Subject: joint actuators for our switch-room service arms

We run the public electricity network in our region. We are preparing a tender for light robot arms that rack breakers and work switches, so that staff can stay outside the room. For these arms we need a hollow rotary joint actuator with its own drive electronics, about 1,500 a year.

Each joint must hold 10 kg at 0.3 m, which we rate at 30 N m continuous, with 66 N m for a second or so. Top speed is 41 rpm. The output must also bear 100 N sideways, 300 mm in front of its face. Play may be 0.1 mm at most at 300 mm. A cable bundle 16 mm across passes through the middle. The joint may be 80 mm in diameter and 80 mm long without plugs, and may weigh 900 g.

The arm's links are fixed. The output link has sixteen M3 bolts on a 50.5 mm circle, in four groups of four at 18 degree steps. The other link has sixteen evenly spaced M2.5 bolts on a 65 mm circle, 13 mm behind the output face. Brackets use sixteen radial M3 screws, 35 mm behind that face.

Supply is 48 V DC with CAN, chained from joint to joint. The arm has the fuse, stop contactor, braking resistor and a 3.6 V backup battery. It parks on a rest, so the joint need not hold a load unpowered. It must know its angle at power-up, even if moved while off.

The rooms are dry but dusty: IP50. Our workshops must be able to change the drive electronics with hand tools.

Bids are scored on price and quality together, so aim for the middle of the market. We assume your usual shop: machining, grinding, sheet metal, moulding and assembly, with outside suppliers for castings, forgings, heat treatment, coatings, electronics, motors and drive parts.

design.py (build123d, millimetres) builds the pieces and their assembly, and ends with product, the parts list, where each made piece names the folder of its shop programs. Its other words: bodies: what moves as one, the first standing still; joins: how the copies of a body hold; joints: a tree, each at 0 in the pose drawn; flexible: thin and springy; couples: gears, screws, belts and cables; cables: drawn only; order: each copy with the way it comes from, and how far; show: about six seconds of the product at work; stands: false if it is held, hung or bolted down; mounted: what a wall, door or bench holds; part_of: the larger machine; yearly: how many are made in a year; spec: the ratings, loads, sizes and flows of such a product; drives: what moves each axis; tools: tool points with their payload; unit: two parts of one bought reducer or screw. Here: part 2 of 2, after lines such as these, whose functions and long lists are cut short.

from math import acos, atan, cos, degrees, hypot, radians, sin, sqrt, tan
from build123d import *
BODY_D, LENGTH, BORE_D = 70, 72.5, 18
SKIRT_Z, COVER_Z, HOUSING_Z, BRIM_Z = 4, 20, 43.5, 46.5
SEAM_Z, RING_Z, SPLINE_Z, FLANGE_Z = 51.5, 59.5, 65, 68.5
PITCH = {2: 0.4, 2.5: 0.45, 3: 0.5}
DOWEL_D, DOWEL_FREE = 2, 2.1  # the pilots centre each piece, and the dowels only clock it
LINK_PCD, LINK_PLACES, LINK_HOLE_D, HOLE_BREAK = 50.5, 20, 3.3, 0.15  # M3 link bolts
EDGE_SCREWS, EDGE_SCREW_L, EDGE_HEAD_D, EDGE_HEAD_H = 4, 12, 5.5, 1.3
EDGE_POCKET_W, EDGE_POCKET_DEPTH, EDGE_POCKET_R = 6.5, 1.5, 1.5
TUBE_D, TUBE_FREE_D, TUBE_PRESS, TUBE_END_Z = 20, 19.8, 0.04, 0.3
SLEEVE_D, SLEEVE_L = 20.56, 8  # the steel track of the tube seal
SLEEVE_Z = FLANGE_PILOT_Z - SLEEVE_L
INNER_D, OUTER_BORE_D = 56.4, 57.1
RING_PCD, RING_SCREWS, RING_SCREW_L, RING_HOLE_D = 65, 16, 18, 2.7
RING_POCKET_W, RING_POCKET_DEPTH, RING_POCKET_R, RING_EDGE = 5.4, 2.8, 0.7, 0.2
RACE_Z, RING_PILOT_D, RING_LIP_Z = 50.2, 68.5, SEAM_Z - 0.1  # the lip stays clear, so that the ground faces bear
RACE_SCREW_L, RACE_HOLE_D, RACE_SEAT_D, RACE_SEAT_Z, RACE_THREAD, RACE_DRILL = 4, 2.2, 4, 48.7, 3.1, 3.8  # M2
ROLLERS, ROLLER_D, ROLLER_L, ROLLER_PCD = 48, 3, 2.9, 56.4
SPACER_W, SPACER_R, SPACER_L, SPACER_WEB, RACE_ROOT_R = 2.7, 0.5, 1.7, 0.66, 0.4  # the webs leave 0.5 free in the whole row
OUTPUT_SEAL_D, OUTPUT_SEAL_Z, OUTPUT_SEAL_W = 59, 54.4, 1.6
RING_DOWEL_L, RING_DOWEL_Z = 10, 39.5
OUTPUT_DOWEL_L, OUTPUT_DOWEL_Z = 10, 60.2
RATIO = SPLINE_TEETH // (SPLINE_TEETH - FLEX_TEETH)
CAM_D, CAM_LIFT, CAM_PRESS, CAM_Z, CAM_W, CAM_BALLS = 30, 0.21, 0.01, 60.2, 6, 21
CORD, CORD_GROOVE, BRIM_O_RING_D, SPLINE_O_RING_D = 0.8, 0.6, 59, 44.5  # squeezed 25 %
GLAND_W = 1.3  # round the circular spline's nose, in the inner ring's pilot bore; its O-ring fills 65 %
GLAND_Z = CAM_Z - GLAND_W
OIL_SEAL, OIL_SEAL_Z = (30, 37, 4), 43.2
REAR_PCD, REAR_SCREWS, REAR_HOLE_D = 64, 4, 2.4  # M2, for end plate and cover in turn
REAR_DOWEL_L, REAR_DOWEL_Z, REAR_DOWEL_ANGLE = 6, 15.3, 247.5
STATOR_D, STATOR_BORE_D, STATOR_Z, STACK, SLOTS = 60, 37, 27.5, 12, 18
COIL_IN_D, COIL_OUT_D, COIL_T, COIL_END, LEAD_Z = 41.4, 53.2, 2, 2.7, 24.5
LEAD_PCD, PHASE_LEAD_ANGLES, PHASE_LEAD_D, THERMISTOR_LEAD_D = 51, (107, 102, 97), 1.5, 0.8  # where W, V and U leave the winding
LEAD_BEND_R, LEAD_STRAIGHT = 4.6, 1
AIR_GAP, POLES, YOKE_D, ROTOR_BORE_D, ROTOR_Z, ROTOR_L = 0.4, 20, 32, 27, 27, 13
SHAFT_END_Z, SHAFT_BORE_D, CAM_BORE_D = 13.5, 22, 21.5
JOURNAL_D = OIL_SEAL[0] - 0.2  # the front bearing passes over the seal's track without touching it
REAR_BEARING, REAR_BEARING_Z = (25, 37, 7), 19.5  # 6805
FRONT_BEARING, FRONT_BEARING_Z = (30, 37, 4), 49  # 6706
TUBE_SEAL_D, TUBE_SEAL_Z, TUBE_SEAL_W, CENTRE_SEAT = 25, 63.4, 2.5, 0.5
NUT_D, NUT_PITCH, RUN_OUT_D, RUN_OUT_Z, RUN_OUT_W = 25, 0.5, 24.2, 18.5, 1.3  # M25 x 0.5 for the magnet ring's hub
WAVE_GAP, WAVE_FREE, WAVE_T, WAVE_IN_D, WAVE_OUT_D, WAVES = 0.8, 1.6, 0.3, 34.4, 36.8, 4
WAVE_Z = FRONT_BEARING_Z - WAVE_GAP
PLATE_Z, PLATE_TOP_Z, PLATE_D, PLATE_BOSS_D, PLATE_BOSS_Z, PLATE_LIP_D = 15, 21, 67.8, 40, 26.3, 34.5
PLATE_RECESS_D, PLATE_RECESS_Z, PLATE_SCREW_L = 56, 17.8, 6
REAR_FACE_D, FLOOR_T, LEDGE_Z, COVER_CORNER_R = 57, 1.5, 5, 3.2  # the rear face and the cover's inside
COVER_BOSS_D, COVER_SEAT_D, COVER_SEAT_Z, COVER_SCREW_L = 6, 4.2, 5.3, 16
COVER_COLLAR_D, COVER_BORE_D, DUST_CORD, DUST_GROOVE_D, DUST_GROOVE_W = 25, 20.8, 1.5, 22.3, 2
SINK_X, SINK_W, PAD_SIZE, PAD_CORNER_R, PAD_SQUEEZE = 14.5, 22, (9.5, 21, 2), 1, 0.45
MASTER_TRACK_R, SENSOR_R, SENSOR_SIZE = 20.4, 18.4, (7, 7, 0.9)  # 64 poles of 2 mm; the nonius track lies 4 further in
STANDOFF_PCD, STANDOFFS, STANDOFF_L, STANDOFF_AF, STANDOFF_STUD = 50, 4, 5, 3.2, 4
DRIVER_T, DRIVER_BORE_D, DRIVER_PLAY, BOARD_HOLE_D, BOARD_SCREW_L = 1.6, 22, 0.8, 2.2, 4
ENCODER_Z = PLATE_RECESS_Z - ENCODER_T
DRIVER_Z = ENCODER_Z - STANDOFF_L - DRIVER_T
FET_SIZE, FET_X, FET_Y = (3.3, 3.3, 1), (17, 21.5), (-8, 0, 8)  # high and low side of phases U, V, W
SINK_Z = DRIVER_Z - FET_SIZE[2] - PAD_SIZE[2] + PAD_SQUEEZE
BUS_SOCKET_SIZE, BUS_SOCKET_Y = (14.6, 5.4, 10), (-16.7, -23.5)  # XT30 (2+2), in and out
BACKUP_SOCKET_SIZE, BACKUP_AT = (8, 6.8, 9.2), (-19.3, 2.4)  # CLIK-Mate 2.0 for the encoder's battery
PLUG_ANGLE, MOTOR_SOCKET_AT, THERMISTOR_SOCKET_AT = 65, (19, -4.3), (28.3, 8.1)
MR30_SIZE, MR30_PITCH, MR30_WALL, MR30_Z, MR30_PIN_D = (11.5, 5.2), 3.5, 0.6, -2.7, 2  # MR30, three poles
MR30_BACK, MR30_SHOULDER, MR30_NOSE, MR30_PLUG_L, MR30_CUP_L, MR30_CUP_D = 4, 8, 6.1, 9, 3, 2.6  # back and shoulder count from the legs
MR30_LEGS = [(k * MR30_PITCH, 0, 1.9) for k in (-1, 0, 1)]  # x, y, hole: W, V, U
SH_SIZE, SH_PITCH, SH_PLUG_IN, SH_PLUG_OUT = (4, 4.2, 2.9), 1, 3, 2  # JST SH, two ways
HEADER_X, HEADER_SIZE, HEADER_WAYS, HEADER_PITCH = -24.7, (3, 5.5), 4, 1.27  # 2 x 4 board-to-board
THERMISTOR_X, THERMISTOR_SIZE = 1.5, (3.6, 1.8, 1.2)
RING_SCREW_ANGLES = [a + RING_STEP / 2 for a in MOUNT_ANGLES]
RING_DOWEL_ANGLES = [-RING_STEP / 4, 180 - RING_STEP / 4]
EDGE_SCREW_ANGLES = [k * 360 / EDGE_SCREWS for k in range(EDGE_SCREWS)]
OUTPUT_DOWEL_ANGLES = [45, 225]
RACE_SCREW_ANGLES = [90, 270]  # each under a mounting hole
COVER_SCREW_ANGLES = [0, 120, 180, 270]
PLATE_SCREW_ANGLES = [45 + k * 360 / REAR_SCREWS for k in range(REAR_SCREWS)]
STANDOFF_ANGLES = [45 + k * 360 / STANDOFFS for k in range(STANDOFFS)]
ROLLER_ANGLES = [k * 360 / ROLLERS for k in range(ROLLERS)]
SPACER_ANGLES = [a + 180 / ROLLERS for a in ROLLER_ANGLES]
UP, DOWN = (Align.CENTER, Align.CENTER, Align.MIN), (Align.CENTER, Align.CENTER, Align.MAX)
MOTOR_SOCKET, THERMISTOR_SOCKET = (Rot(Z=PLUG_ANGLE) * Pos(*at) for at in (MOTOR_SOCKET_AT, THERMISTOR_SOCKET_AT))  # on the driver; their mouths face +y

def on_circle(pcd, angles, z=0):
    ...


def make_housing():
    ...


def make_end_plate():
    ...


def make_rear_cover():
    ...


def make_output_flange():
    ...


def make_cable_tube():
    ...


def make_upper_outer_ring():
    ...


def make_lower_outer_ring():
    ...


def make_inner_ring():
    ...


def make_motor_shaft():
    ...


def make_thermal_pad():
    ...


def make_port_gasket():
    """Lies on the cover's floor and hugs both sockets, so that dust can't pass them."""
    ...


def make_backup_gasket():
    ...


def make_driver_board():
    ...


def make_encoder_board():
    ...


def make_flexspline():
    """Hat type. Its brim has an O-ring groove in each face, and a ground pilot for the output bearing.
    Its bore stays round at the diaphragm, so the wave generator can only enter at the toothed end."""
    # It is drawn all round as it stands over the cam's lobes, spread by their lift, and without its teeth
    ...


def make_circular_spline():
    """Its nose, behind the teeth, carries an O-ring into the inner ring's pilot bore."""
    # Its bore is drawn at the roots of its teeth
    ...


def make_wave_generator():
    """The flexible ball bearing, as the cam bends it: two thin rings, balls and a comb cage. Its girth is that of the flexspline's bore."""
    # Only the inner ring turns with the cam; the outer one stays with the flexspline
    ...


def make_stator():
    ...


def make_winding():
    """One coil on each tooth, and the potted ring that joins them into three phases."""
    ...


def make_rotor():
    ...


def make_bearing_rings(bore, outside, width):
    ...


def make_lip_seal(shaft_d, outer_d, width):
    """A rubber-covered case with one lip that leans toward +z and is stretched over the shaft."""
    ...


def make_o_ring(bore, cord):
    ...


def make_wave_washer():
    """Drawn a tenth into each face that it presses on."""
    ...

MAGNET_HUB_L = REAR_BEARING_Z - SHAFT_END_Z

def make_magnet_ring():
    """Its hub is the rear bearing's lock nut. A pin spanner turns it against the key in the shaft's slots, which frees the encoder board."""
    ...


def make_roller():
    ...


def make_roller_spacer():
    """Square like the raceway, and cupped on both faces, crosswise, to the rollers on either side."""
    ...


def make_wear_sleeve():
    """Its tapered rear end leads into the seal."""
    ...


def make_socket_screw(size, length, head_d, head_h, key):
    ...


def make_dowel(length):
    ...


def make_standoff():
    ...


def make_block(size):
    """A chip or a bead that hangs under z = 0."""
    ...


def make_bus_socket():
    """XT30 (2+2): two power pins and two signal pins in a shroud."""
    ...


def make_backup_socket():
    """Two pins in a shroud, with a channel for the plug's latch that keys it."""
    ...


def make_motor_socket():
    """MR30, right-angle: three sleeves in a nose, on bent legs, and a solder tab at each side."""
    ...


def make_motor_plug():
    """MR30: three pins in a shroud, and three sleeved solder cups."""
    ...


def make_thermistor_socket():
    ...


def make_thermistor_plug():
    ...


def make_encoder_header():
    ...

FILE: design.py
def make_encoder_socket():
    with BuildPart() as socket:
        Box(*HEADER_SIZE, STANDOFF_L - 1.6, align=UP)
        with Locations((0, 0, 0.5)), GridLocations(HEADER_PITCH, HEADER_PITCH, 2, HEADER_WAYS):
            Box(0.4, 0.4, STANDOFF_L, align=UP, mode=Mode.SUBTRACT)
    return socket.part


def around(pcd, angles, z, flip=False):
    return [Rot(Z=a) * Pos(pcd / 2, 0, z) * Rot(X=180 * flip) for a in angles]


def spacer_places():
    """Each spacer lies on the shortest line between the axes of its two rollers; every other one is turned a quarter."""
    half_step = radians(180 / ROLLERS)
    pcd, lean = ROLLER_PCD * cos(half_step) * (1 - sin(half_step) ** 2), degrees(atan(sin(half_step)))
    return [place * Rot(X=lean if k % 2 else -lean) * Rot(Y=90 * (k % 2)) for k, place in enumerate(around(pcd, SPACER_ANGLES, RACE_Z))]


if __name__ == "__main__":
    rear_inner, rear_outer = make_bearing_rings(*REAR_BEARING)
    front_inner, front_outer = make_bearing_rings(*FRONT_BEARING)
    roller, spacer, standoff, bus_socket, mosfet = make_roller(), make_roller_spacer(), make_standoff(), make_bus_socket(), make_block(FET_SIZE)
    ring_screw = make_socket_screw(2.5, RING_SCREW_L, 4.5, 2.5, 2)
    edge_screw = make_socket_screw(3, EDGE_SCREW_L, EDGE_HEAD_D, EDGE_HEAD_H, 2)
    race_screw, plate_screw, cover_screw, board_screw = (
        make_socket_screw(2, length, 3.8, 2, 1.5) for length in (RACE_SCREW_L, PLATE_SCREW_L, COVER_SCREW_L, BOARD_SCREW_L))
    ring_dowel, output_dowel = make_dowel(RING_DOWEL_L), make_dowel(OUTPUT_DOWEL_L)
    brim_o_ring, spline_o_ring = make_o_ring(BRIM_O_RING_D, CORD), make_o_ring(SPLINE_O_RING_D, CORD)
    assembly = Compound(children=[
        Location() * make_housing(),  # Housing-1
        Location() * make_end_plate(),  # End plate-1
        Location() * make_rear_cover(),  # Rear cover-1
        Location() * make_upper_outer_ring(),  # Upper outer ring-1
        Location() * make_lower_outer_ring(),  # Lower outer ring-1
        Location() * make_inner_ring(),  # Inner ring-1
        *[place * Rot(Y=45 if k % 2 else -45) * roller for k, place in enumerate(around(ROLLER_PCD, ROLLER_ANGLES, RACE_Z))],  # Roller
        *[place * spacer for place in spacer_places()],  # Roller spacer
        Location() * make_output_flange(),  # Output flange-1
        Location() * make_cable_tube(),  # Cable tube-1
        Pos(Z=SLEEVE_Z) * make_wear_sleeve(),  # Wear sleeve-1
        Location() * make_flexspline(),  # Flexspline-1
        Location() * make_circular_spline(),  # Circular spline-1
        Pos(Z=CAM_Z) * make_wave_generator(),  # Wave generator-1
        Location() * make_motor_shaft(),  # Motor shaft-1
        Pos(Z=STATOR_Z) * make_stator(),  # Stator-1
        Pos(Z=STATOR_Z) * make_winding(),  # Stator winding-1
        Pos(Z=ROTOR_Z) * make_rotor(),  # Rotor-1
        Pos(THERMISTOR_X, LEAD_PCD / 2, LEAD_Z) * make_block(THERMISTOR_SIZE),  # Thermistor-1
        Pos(Z=REAR_BEARING_Z) * rear_inner,  # Rear bearing inner ring-1
        Pos(Z=REAR_BEARING_Z) * rear_outer,  # Rear bearing outer ring-1
        Pos(Z=FRONT_BEARING_Z) * front_inner,  # Front bearing inner ring-1
        Pos(Z=FRONT_BEARING_Z) * front_outer,  # Front bearing outer ring-1
        Pos(Z=WAVE_Z) * make_wave_washer(),  # Wave washer-1
        Pos(Z=OIL_SEAL_Z) * make_lip_seal(JOURNAL_D, *OIL_SEAL[1:]),  # Shaft oil seal-1
        Pos(Z=TUBE_SEAL_Z) * make_lip_seal(SLEEVE_D, TUBE_SEAL_D, TUBE_SEAL_W),  # Tube seal-1
        Pos(Z=OUTPUT_SEAL_Z + OUTPUT_SEAL_W) * Rot(X=180) * make_lip_seal(INNER_D, OUTPUT_SEAL_D, OUTPUT_SEAL_W),  # Output seal-1
        *[Pos(Z=z) * brim_o_ring for z in (HOUSING_Z + CORD_GROOVE / 2, BRIM_Z - CORD_GROOVE / 2)],  # Brim O-ring
        *[Pos(Z=z) * spline_o_ring for z in (GLAND_Z + GLAND_W / 2, FLANGE_Z - CORD_GROOVE / 2)],  # Spline O-ring
        Pos(Z=LEDGE_Z / 2) * make_o_ring(DUST_GROOVE_D - 2 * DUST_CORD, DUST_CORD),  # Tube O-ring-1
        Pos(Z=SHAFT_END_Z) * make_magnet_ring(),  # Encoder magnet ring-1
        Pos(Z=ENCODER_Z) * make_encoder_board(),  # Encoder board-1
        Pos(0, -SENSOR_R, ENCODER_Z) * make_block(SENSOR_SIZE),  # Encoder chip-1
        Pos(HEADER_X, 0, ENCODER_Z) * make_encoder_header(),  # Encoder header-1
        Pos(Z=DRIVER_Z) * make_driver_board(),  # Driver board-1
        Pos(HEADER_X, 0, DRIVER_Z + DRIVER_T) * make_encoder_socket(),  # Encoder socket-1
        *[Pos(x, y, DRIVER_Z) * mosfet for y in FET_Y for x in FET_X],  # MOSFET
        *[Pos(0, y, DRIVER_Z) * bus_socket for y in BUS_SOCKET_Y],  # Bus socket
        Pos(*BACKUP_AT, DRIVER_Z) * make_backup_socket(),  # Backup socket-1
        Pos(Z=DRIVER_Z) * MOTOR_SOCKET * make_motor_socket(),  # Motor socket-1
        Pos(Z=DRIVER_Z) * MOTOR_SOCKET * make_motor_plug(),  # Motor plug-1
        Pos(Z=DRIVER_Z) * THERMISTOR_SOCKET * make_thermistor_socket(),  # Thermistor socket-1
        Pos(Z=DRIVER_Z) * THERMISTOR_SOCKET * make_thermistor_plug(),  # Thermistor plug-1
        Pos(SINK_X + PAD_SIZE[0] / 2, 0, SINK_Z) * make_thermal_pad(),  # Thermal pad-1
        Pos(Z=FLOOR_T) * make_port_gasket(),  # Port gasket-1
        Pos(*BACKUP_AT, FLOOR_T) * make_backup_gasket(),  # Backup gasket-1
        *[place * standoff for place in around(STANDOFF_PCD, STANDOFF_ANGLES, ENCODER_Z)],  # Standoff
        *[place * ring_screw for place in around(RING_PCD, RING_SCREW_ANGLES, RING_Z - RING_POCKET_DEPTH)],  # Ring screw
        *[place * race_screw for place in around(RING_PCD, RACE_SCREW_ANGLES, RACE_SEAT_Z, flip=True)],  # Race screw
        *[place * edge_screw for place in around(LINK_PCD, EDGE_SCREW_ANGLES, LENGTH - EDGE_POCKET_DEPTH)],  # Flange screw
        *[place * plate_screw for place in around(REAR_PCD, PLATE_SCREW_ANGLES, PLATE_Z, flip=True)],  # End plate screw
        *[place * cover_screw for place in around(REAR_PCD, COVER_SCREW_ANGLES, COVER_SEAT_Z, flip=True)],  # Cover screw
        *[place * board_screw for place in around(STANDOFF_PCD, STANDOFF_ANGLES, DRIVER_Z, flip=True)],  # Board screw
        *[place * ring_dowel for place in around(RING_PCD, RING_DOWEL_ANGLES, RING_DOWEL_Z)],  # Ring dowel
        *[place * output_dowel for place in around(LINK_PCD, OUTPUT_DOWEL_ANGLES, OUTPUT_DOWEL_Z)],  # Output dowel
        around(REAR_PCD, [REAR_DOWEL_ANGLE], REAR_DOWEL_Z)[0] * make_dowel(REAR_DOWEL_L),  # End plate dowel-1
    ])


def copies(name, count):
    return [f"{name}-{k + 1}" for k in range(count)]


def put(names, way=None, travel=30):
    return {"put": names if isinstance(names, list) else [names], **({"from": way, "travel": travel} if way else {})}


FRONT, REAR = [0, 0, 1], [0, 0, -1]
GEAR_SET = "strain wave gear component set, hat type, size 17, 200/202 teeth, 30 N m rated"
MOTOR_KIT = "frameless brushless torque motor 60 x 12, 48 V 300 W, 0.096 N m/A"
REAR_BEARING_NAME = "ball bearing 6805-ZZ 25 x 37 x 7"  # shielded and greased for life: it runs in the dry motor room
FRONT_BEARING_NAME = "ball bearing 6706-ZZ 30 x 37 x 4"
CLEAR_ANODISED = "#dcdcdc anodised aluminium"
PLUG_WAY = [-sin(radians(PLUG_ANGLE)), cos(radians(PLUG_ANGLE)), 0]


def motor_lead(d, colour, plug, end):
    """From a plug, a quarter bend up through the driver's bay, then an S through the end plate's notch to the winding.
    The bends hold the length for the plug's stroke; while it is drawn out they tighten to 2.5 diameters."""
    r, start, out, up = 3 * d + 0.1, (Pos(Z=DRIVER_Z) * plug).position, Vector(PLUG_WAY), Vector(FRONT)
    way = [(start, out)] + [(start + out * LEAD_STRAIGHT + (out * sin(a) + up * (1 - cos(a))) * r, out * cos(a) + up * sin(a)) for a in map(radians, (0, 45, 90))]
    foot, end = way[-1][0], Vector(end)
    aside = Vector((end - foot).X, (end - foot).Y)
    lean = acos(1 - aside.length / (2 * LEAD_BEND_R))
    half_s = aside / 2 + up * LEAD_BEND_R * sin(lean)
    way += [(foot + half_s, aside.normalized() * sin(lean) + up * cos(lean)), (foot + half_s * 2, up), (end, up)]
    return {"d": d, "finish": f"{colour} plastic", "through": [["frame", list(at), list(heading)] for at, heading in way]}


PHASE_LEADS = [motor_lead(PHASE_LEAD_D, colour, MOTOR_SOCKET * Pos(x, MR30_SHOULDER + MR30_PLUG_L + MR30_CUP_L, MR30_Z), end)
               for colour, (x, _, _), end in zip(("red", "blue", "yellow"), MR30_LEGS, on_circle(LEAD_PCD, PHASE_LEAD_ANGLES, LEAD_Z))]
THERMISTOR_LEADS = [motor_lead(THERMISTOR_LEAD_D, "white", THERMISTOR_SOCKET * Pos(x, SH_SIZE[1] / 2 + SH_PLUG_OUT, -SH_SIZE[2] / 2),
                               (THERMISTOR_X + x, LEAD_PCD / 2, LEAD_Z - THERMISTOR_SIZE[2])) for x in (-SH_PITCH / 2, SH_PITCH / 2)]


def load_rollers():
    """Every other roller is laid into the open race with its two spacers, stuck on with grease; the rest slide in between them, end first."""
    rollers, spacers = copies("Roller", ROLLERS), copies("Roller spacer", ROLLERS)
    ways = [[cos(radians(a)), sin(radians(a)), 1] for a in ROLLER_ANGLES]
    steps = []
    for k in range(0, ROLLERS, 2):
        ahead = Vector(-ways[k][1], ways[k][0], 0)
        steps += [{"group": f"roller {k + 1}", "steps": [put(rollers[k]), put(spacers[k], list(ahead), 3), put(spacers[k - 1], list(-ahead), 3)]},
                  put(f"@roller {k + 1}", ways[k], 15)]
    return steps + [put(rollers[k], ways[k], 15) for k in range(1, ROLLERS, 2)]


product = {
    "name": "Lightweight hollow robot joint actuator, 70 mm, 101:1",
    "yearly": 1500,
    "part_of": "robot arm",
    "stands": False,
    "mounted": ["Housing-1"],
    "pieces": {
        "Housing": {"folder": "housing", "material": "aluminium 6061-T6", "finish": CLEAR_ANODISED},
        "End plate": {"folder": "end_plate", "material": "aluminium 6061-T6", "finish": CLEAR_ANODISED},
        "Rear cover": {"folder": "rear_cover", "material": "aluminium 6061-T6", "finish": CLEAR_ANODISED},
        "Output flange": {"folder": "output_flange", "material": "aluminium 7075-T6", "finish": "aluminium"},
        "Cable tube": {"folder": "cable_tube", "material": "aluminium 6061-T6", "finish": "#77777b anodised aluminium"},
        "Upper outer ring": {"folder": "upper_outer_ring", "material": "bearing steel 100Cr6", "finish": "blackened steel"},
        "Lower outer ring": {"folder": "lower_outer_ring", "material": "bearing steel 100Cr6", "finish": "blackened steel"},
        "Inner ring": {"folder": "inner_ring", "material": "bearing steel 100Cr6", "finish": "polished steel"},
        "Motor shaft": {"folder": "motor_shaft", "material": "alloy steel 42CrMo4", "finish": "steel"},
        "Driver board": {"folder": "driver_board", "material": "FR4", "finish": "green plastic"},
        "Encoder board": {"folder": "encoder_board", "material": "FR4", "finish": "green plastic"},
        "Thermal pad": {"folder": "thermal_pad", "material": "silicone", "finish": "blue rubber"},
        "Port gasket": {"folder": "port_gasket", "material": "silicone", "finish": "black rubber"},
        "Backup gasket": {"folder": "backup_gasket", "material": "silicone", "finish": "black rubber"},
        "Flexspline": {"bought": GEAR_SET, "material": "steel", "finish": "steel", "grams": 30},
        "Circular spline": {"bought": GEAR_SET, "material": "steel", "finish": "steel", "grams": 27},
        "Wave generator": {"bought": GEAR_SET, "material": "steel", "finish": "steel", "grams": 17},
        "Stator": {"bought": MOTOR_KIT, "material": "steel", "finish": "dark grey paint", "grams": 86},
        "Stator winding": {"bought": MOTOR_KIT, "material": "copper", "finish": "copper", "grams": 46},
        "Rotor": {"bought": MOTOR_KIT, "material": "steel", "finish": "nickel", "grams": 41},
        "Thermistor": {"bought": "NTC thermistor 10 k, epoxy bead", "material": "epoxy", "finish": "black plastic", "grams": 0.02},
        "Roller": {"bought": "cylindrical bearing roller 3 x 2.9, hardened and ground", "material": "bearing steel 100Cr6", "finish": "steel", "grams": 0.16},
        "Roller spacer": {"bought": f"cupped crossed roller spacer {SPACER_W} x {SPACER_W} x {SPACER_L}, web {SPACER_WEB}", "material": "PA6", "finish": "white plastic", "grams": 0.01},
        "Rear bearing inner ring": {"bought": REAR_BEARING_NAME, "material": "steel", "finish": "steel", "grams": 8},
        "Rear bearing outer ring": {"bought": REAR_BEARING_NAME, "material": "steel", "finish": "steel", "grams": 14},
        "Front bearing inner ring": {"bought": FRONT_BEARING_NAME, "material": "steel", "finish": "steel", "grams": 3.1},
        "Front bearing outer ring": {"bought": FRONT_BEARING_NAME, "material": "steel", "finish": "steel", "grams": 5},
        "Wave washer": {"bought": f"bearing preload wave washer for a {FRONT_BEARING[1]} bore, {WAVE_T} thick, free height {WAVE_FREE}", "material": "spring steel", "finish": "steel", "grams": 0.3, "flexible": True},
        "Shaft oil seal": {"bought": "rotary shaft lip seal 30 x 37 x 4 FKM", "material": "rubber FKM", "finish": "brown rubber", "grams": 1.8},
        "Tube seal": {"bought": "rotary shaft lip seal 20 x 25 x 2.5 FKM", "material": "rubber FKM", "finish": "brown rubber", "grams": 0.7},
        "Wear sleeve": {"bought": f"thin-wall shaft wear sleeve {TUBE_D} x {SLEEVE_D} x {SLEEVE_L}, hard stainless, lead-free Ra 0.4, fitting flange torn off",
                        "material": "stainless spring steel 301", "finish": "stainless steel", "grams": 1.1},
        # The output seal is no stock size; a seal maker moulds it to order
        "Output seal": {"bought": "bearing lip seal 56.4 x 59 x 1.6 NBR", "material": "rubber NBR", "finish": "black rubber", "grams": 0.3},
        "Brim O-ring": {"bought": f"ORING {BRIM_O_RING_D}x{CORD}", "material": "rubber NBR"},
        "Spline O-ring": {"bought": f"ORING {SPLINE_O_RING_D}x{CORD}", "material": "rubber NBR"},
        "Tube O-ring": {"bought": f"ORING {DUST_GROOVE_D - 2 * DUST_CORD}x{DUST_CORD}", "material": "rubber NBR"},
        "Encoder magnet ring": {"bought": "two-track encoder magnet ring 25 x 44.5 on a threaded hub, 32 and 31 pole pairs", "material": "steel", "finish": "dark grey plastic", "grams": 15,
                                "threads": [{"male": False, "d": NUT_D, "pitch": NUT_PITCH, "from": [0, 0, 0], "to": [0, 0, MAGNET_HUB_L]}]},
        "Encoder chip": {"bought": "off-axis absolute Hall encoder chip iC-MU200 for 2 mm poles, QFN48, 5 V", "material": "epoxy", "finish": "black plastic", "grams": 0.13},

        "Encoder header": {"bought": "board-to-board pin header 2 x 4, 1.27 pitch", "material": "PA6", "finish": "black plastic", "grams": 0.1},
        "Encoder socket": {"bought": "board-to-board socket 2 x 4, 1.27 pitch", "material": "PA6", "finish": "black plastic", "grams": 0.15},
        "MOSFET": {"bought": "power MOSFET chip CSD19537Q3, 100 V 50 A", "material": "epoxy", "finish": "black plastic", "grams": 0.03},
        "Bus socket": {"bought": "XT30 (2+2) board socket, upright, 15 A and CAN", "material": "PA6", "finish": "black plastic", "grams": 1.4},
        "Backup socket": {"bought": "CLIK-Mate 2.0 board socket, upright, 2 ways", "material": "PA6", "finish": "white plastic", "grams": 0.5},
        "Motor socket": {"bought": "MR30PW-FB board socket, right-angle, 3 poles, 15 A a pole", "material": "PA6", "finish": "yellow plastic", "grams": 2},
        "Motor plug": {"bought": "MR30-M plug, 3 poles, 15 A a pole", "material": "PA6", "finish": "yellow plastic", "grams": 1.5},
        "Thermistor socket": {"bought": "JST SH board socket, right-angle, 2 ways", "material": "PA6", "finish": "white plastic", "grams": 0.06},
        "Thermistor plug": {"bought": "JST SH plug, 2 ways", "material": "PA6", "finish": "white plastic", "grams": 0.03},
        "Standoff": {"bought": f"hexagon standoff M2 x {STANDOFF_L}, male-female", "material": "brass", "finish": "brass", "grams": 0.4, "threads": [
            {"male": True, "d": 2, "pitch": PITCH[2], "from": [0, 0, 0], "to": [0, 0, STANDOFF_STUD]},
            {"male": False, "d": 2, "pitch": PITCH[2], "from": [0, 0, -STANDOFF_L], "to": [0, 0, -1.5]}]},
        "Ring screw": {"bought": f"ISO4762 M2.5x{RING_SCREW_L}", "finish": "blackened steel"},
        "Flange screw": {"bought": f"ultra-low-head socket cap screw M3x{EDGE_SCREW_L}", "material": "stainless steel 304", "finish": "stainless steel", "grams": 0.8,
                         "threads": [{"male": True, "d": 3, "pitch": PITCH[3], "from": [0, 0, 0], "to": [0, 0, -EDGE_SCREW_L]}]},
        "Race screw": {"bought": f"ISO4762 M2x{RACE_SCREW_L}"},
        "End plate screw": {"bought": f"ISO4762 M2x{PLATE_SCREW_L}"},
        "Cover screw": {"bought": f"ISO4762 M2x{COVER_SCREW_L}"},
        "Board screw": {"bought": f"ISO4762 M2x{BOARD_SCREW_L}"},
        "Ring dowel": {"bought": f"ISO2338 {DOWEL_D}x{RING_DOWEL_L}"},
        "Output dowel": {"bought": f"ISO2338 {DOWEL_D}x{OUTPUT_DOWEL_L}"},
        "End plate dowel": {"bought": f"ISO2338 {DOWEL_D}x{REAR_DOWEL_L}"},
    },
    "bodies": {
        "frame": ["Housing-1"],
        "output": ["Inner ring-1", "Circular spline-1", "Output flange-1", "Cable tube-1", "Wear sleeve-1", *copies("Spline O-ring", 2),
                   *copies("Flange screw", EDGE_SCREWS), *copies("Output dowel", 2)],
        "rotor": ["Motor shaft-1", "Rotor-1", "Wave generator-1", "Rear bearing inner ring-1", "Front bearing inner ring-1", "Tube seal-1",
                  "Encoder magnet ring-1"],
    },
    # The four low-head flange screws take 0.6 N m at most, and the host's sixteen M3 link bolts, class 12.9, take 1.5 N m.
    # Together they clamp the circular spline and hold 156 N m by friction.
    # The presses of tube and wave generator take retaining compound too, and the split of the outer race takes flange sealant
    "joins": [
        ["Stator-1", "Housing-1", "glue"], ["Thermistor-1", "Stator winding-1", "glue"], ["Shaft oil seal-1", "Housing-1", "press"],
        ["Rotor-1", "Motor shaft-1", "press"], ["Wave generator-1", "Motor shaft-1", "press"], ["Tube seal-1", "Motor shaft-1", "press"],
        ["Rear bearing inner ring-1", "Motor shaft-1", "press"], ["Rear bearing outer ring-1", "End plate-1", "glue"],
        ["Front bearing inner ring-1", "Motor shaft-1", "press"], ["Cable tube-1", "Output flange-1", "press"], ["Wear sleeve-1", "Cable tube-1", "press"],
        *[[pin, "Housing-1", "press"] for pin in [*copies("Ring dowel", 2), "End plate dowel-1"]],
        *[[pin, "Inner ring-1", "press"] for pin in copies("Output dowel", 2)],
        *[[part, "Encoder board-1", "solder"] for part in ("Encoder chip-1", "Encoder header-1")],
        *[[part, "Driver board-1", "solder"] for part in ("Encoder socket-1", "Motor socket-1", "Thermistor socket-1", "Backup socket-1", *copies("Bus socket", 2), *copies("MOSFET", 6))],
        ["Motor plug-1", "Motor socket-1", "press"], ["Thermistor plug-1", "Thermistor socket-1", "press"],  # each is held by the grip of its contacts
        *[[part, "Rear cover-1", "glue"] for part in ("Thermal pad-1", "Port gasket-1", "Backup gasket-1")],  # they are self-adhesive
    ],
    # The gear turns endlessly and has no stop; the host's software and cables set the working range.
    "joints": [
        {"name": "output", "type": "hinge", "on": "frame", "moves": "output", "at": [0, 0, RACE_Z], "axis": FRONT},
        {"name": "rotor", "type": "hinge", "on": "frame", "moves": "rotor", "at": [0, 0, REAR_BEARING_Z + REAR_BEARING[2] / 2], "axis": FRONT},
    ],
    "couples": [{"follows": "rotor", "drive": "output", "ratio": RATIO, "between": ["Wave generator-1", "Circular spline-1"], "unit": True}],
    # 0.096 N m/A x 5 A x 101 x 0.62 efficiency = 30 N m rated; 11 A gives the 66 N m peak; 4,140 rpm takes 42 V and gives 41 rpm.
    "drives": [{"joint": "output", "by": ["Stator-1", "Rotor-1"], "rated": 30, "peak": 66, "speed": 246, "brake": False}],
    "tools": [{"on": "Output flange-1", "at": [0, 0, LENGTH], "payload_kg": 10}],
    # Rail 24 to 48 V, 6.7 A continuous and 11 A peak: from the host robot at Bus socket-1, on to the next joint at Bus socket-2, with CAN beside it.
    # Rail 5 V, 0.3 A: from the driver's step-down converter, for the encoder and the 3.3 V regulator.
    # Rail 3.3 V, 0.15 A: from that regulator, for the microcontroller, the CAN transceiver and the reference of the current amplifiers.
    # Rail 3.6 V, 30 uA at most: from the host's backup battery at Backup socket-1, for the turn counter alone. No stop button cuts it.
    # Motor: gate driver and six MOSFETs, Motor socket-1, one pole and one 18 AWG thin-wall ETFE lead a phase (the three thick cables).
    # They bear 15 A for good; the driver ends the 11 A peak after 2 s.
    # Thermistor: an analogue input of the microcontroller, Thermistor socket-1, the two white cables.
    # Encoder: 5 V, the backup rail and SPI through Encoder socket-1 and Encoder header-1, which plug the two boards together.
    # One chip reads the rotor's angle; a second counts its turns, also without the 48 V, so the output's angle is known at power-up.
    # Fuse, stop button and contactor are the host's, and cut the 48 V rail.
    # So is the shunt regulator for braking energy (51.5 V, 100 W a joint), which stands on the joint's side of the contactor.
    # At 53 V, or when the rail falls, the driver shorts the phases through its low sides and the winding takes the energy.
    # Its clamp diodes, 53.3 to 77.4 V, take only spikes; capacitors and gate driver bear 80 V, the MOSFETs 100 V.
    "cables": PHASE_LEADS + THERMISTOR_LEADS,
    "order": [
        put("Housing-1"),
        put("Shaft oil seal-1", REAR, 35),
        {"group": "stator", "steps": [put(["Stator-1", "Stator winding-1"]), put("Thermistor-1", REAR, 5)]},
        put("@stator", REAR),
        put(copies("Ring dowel", 2), FRONT, 20),
        put("End plate dowel-1", REAR, 10),
        put(["Brim O-ring-1", "Wave washer-1"], FRONT),
        put("Flexspline-1", FRONT),
        put("Brim O-ring-2", FRONT),
        {"group": "upper ring", "steps": [put("Upper outer ring-1"), put("Output seal-1", REAR, 10)]},
        {"group": "output bearing", "steps": [
            put("Lower outer ring-1"), put("Inner ring-1", FRONT, 10), put(copies("Output dowel", 2), FRONT, 10),
            *load_rollers(), put("@upper ring", FRONT, 25), put(copies("Race screw", 2), REAR, 10)]},
        put("@output bearing", FRONT),
        put(copies("Ring screw", RING_SCREWS), FRONT, 35),
        {"group": "circular spline", "steps": [put("Circular spline-1"), put("Spline O-ring-1", REAR, 5)]},
        put("@circular spline", FRONT, 15),
        # The wave generator is the last of the gear: it enters at the toothed end, on its shaft, which is turned to find the mesh.
        {"group": "shaft", "steps": [
            put("Motor shaft-1"), put(["Front bearing inner ring-1", "Front bearing outer ring-1"], REAR, 45),
            put("Wave generator-1", FRONT, 10), put("Tube seal-1", FRONT, 10)]},
        put("@shaft", FRONT, 65),
        # An anvil on the cam's end takes these two presses. The rotor is on its seat before its magnets reach the stator.
        put("Rotor-1", REAR, 35),
        {"group": "end plate", "steps": [put("End plate-1"), put(["Rear bearing inner ring-1", "Rear bearing outer ring-1"], FRONT, 15)]},
        put("@end plate", REAR, 20),
        put(copies("End plate screw", REAR_SCREWS), REAR, 15),
        {"group": "encoder", "steps": [put("Encoder board-1"), put(["Encoder chip-1", "Encoder header-1"], REAR, 5)]},
        put("@encoder", REAR),
        put(copies("Standoff", STANDOFFS), REAR),
        put("Encoder magnet ring-1", REAR),
        put("Spline O-ring-2", FRONT, 15),
        {"group": "flange", "steps": [put("Output flange-1"), put("Cable tube-1", REAR, 10), put("Wear sleeve-1", REAR, 70)]},
        put("@flange", FRONT, 80),
        put(copies("Flange screw", EDGE_SCREWS), FRONT, 20),
        {"group": "driver", "steps": [
            put("Driver board-1"), put("Encoder socket-1", FRONT, 5),
            put([*copies("MOSFET", 6), "Motor socket-1", "Thermistor socket-1", "Backup socket-1", *copies("Bus socket", 2)], REAR, 10)]},
        put("@driver", REAR, 20),
        put(copies("Board screw", STANDOFFS), REAR, 20),
        put("Motor plug-1", PLUG_WAY, 30),
        put("Thermistor plug-1", PLUG_WAY, 20),
        {"group": "cover", "steps": [put("Rear cover-1"), put("Tube O-ring-1", REAR, 10), put(["Thermal pad-1", "Port gasket-1", "Backup gasket-1"], FRONT, 20)]},
        put("@cover", REAR),
        put(copies("Cover screw", REAR_SCREWS), REAR, 25),
    ],
    "show": [{"move": {"output": 180}, "seconds": 1.6}, {"move": {"output": -180}, "seconds": 2.4}, {"move": {"output": -90}, "seconds": 1}, {"move": {"output": 0}, "seconds": 1}],
    "spec": {
        "size": [BODY_D, BODY_D, LENGTH], "grams": 805, "volts": 48, "watts": 300, "ip": 50,
        "mates": [["Output flange-1", f"PCD {LINK_PCD}"], ["Upper outer ring-1", f"PCD {RING_PCD}"]],
        "loads": [{"joint": "output", "newton_metres": 66}, {"on": "Output flange-1", "newtons": 100, "way": [1, 0, 0], "at": [0, 0, LENGTH + 300]}],
    },
}
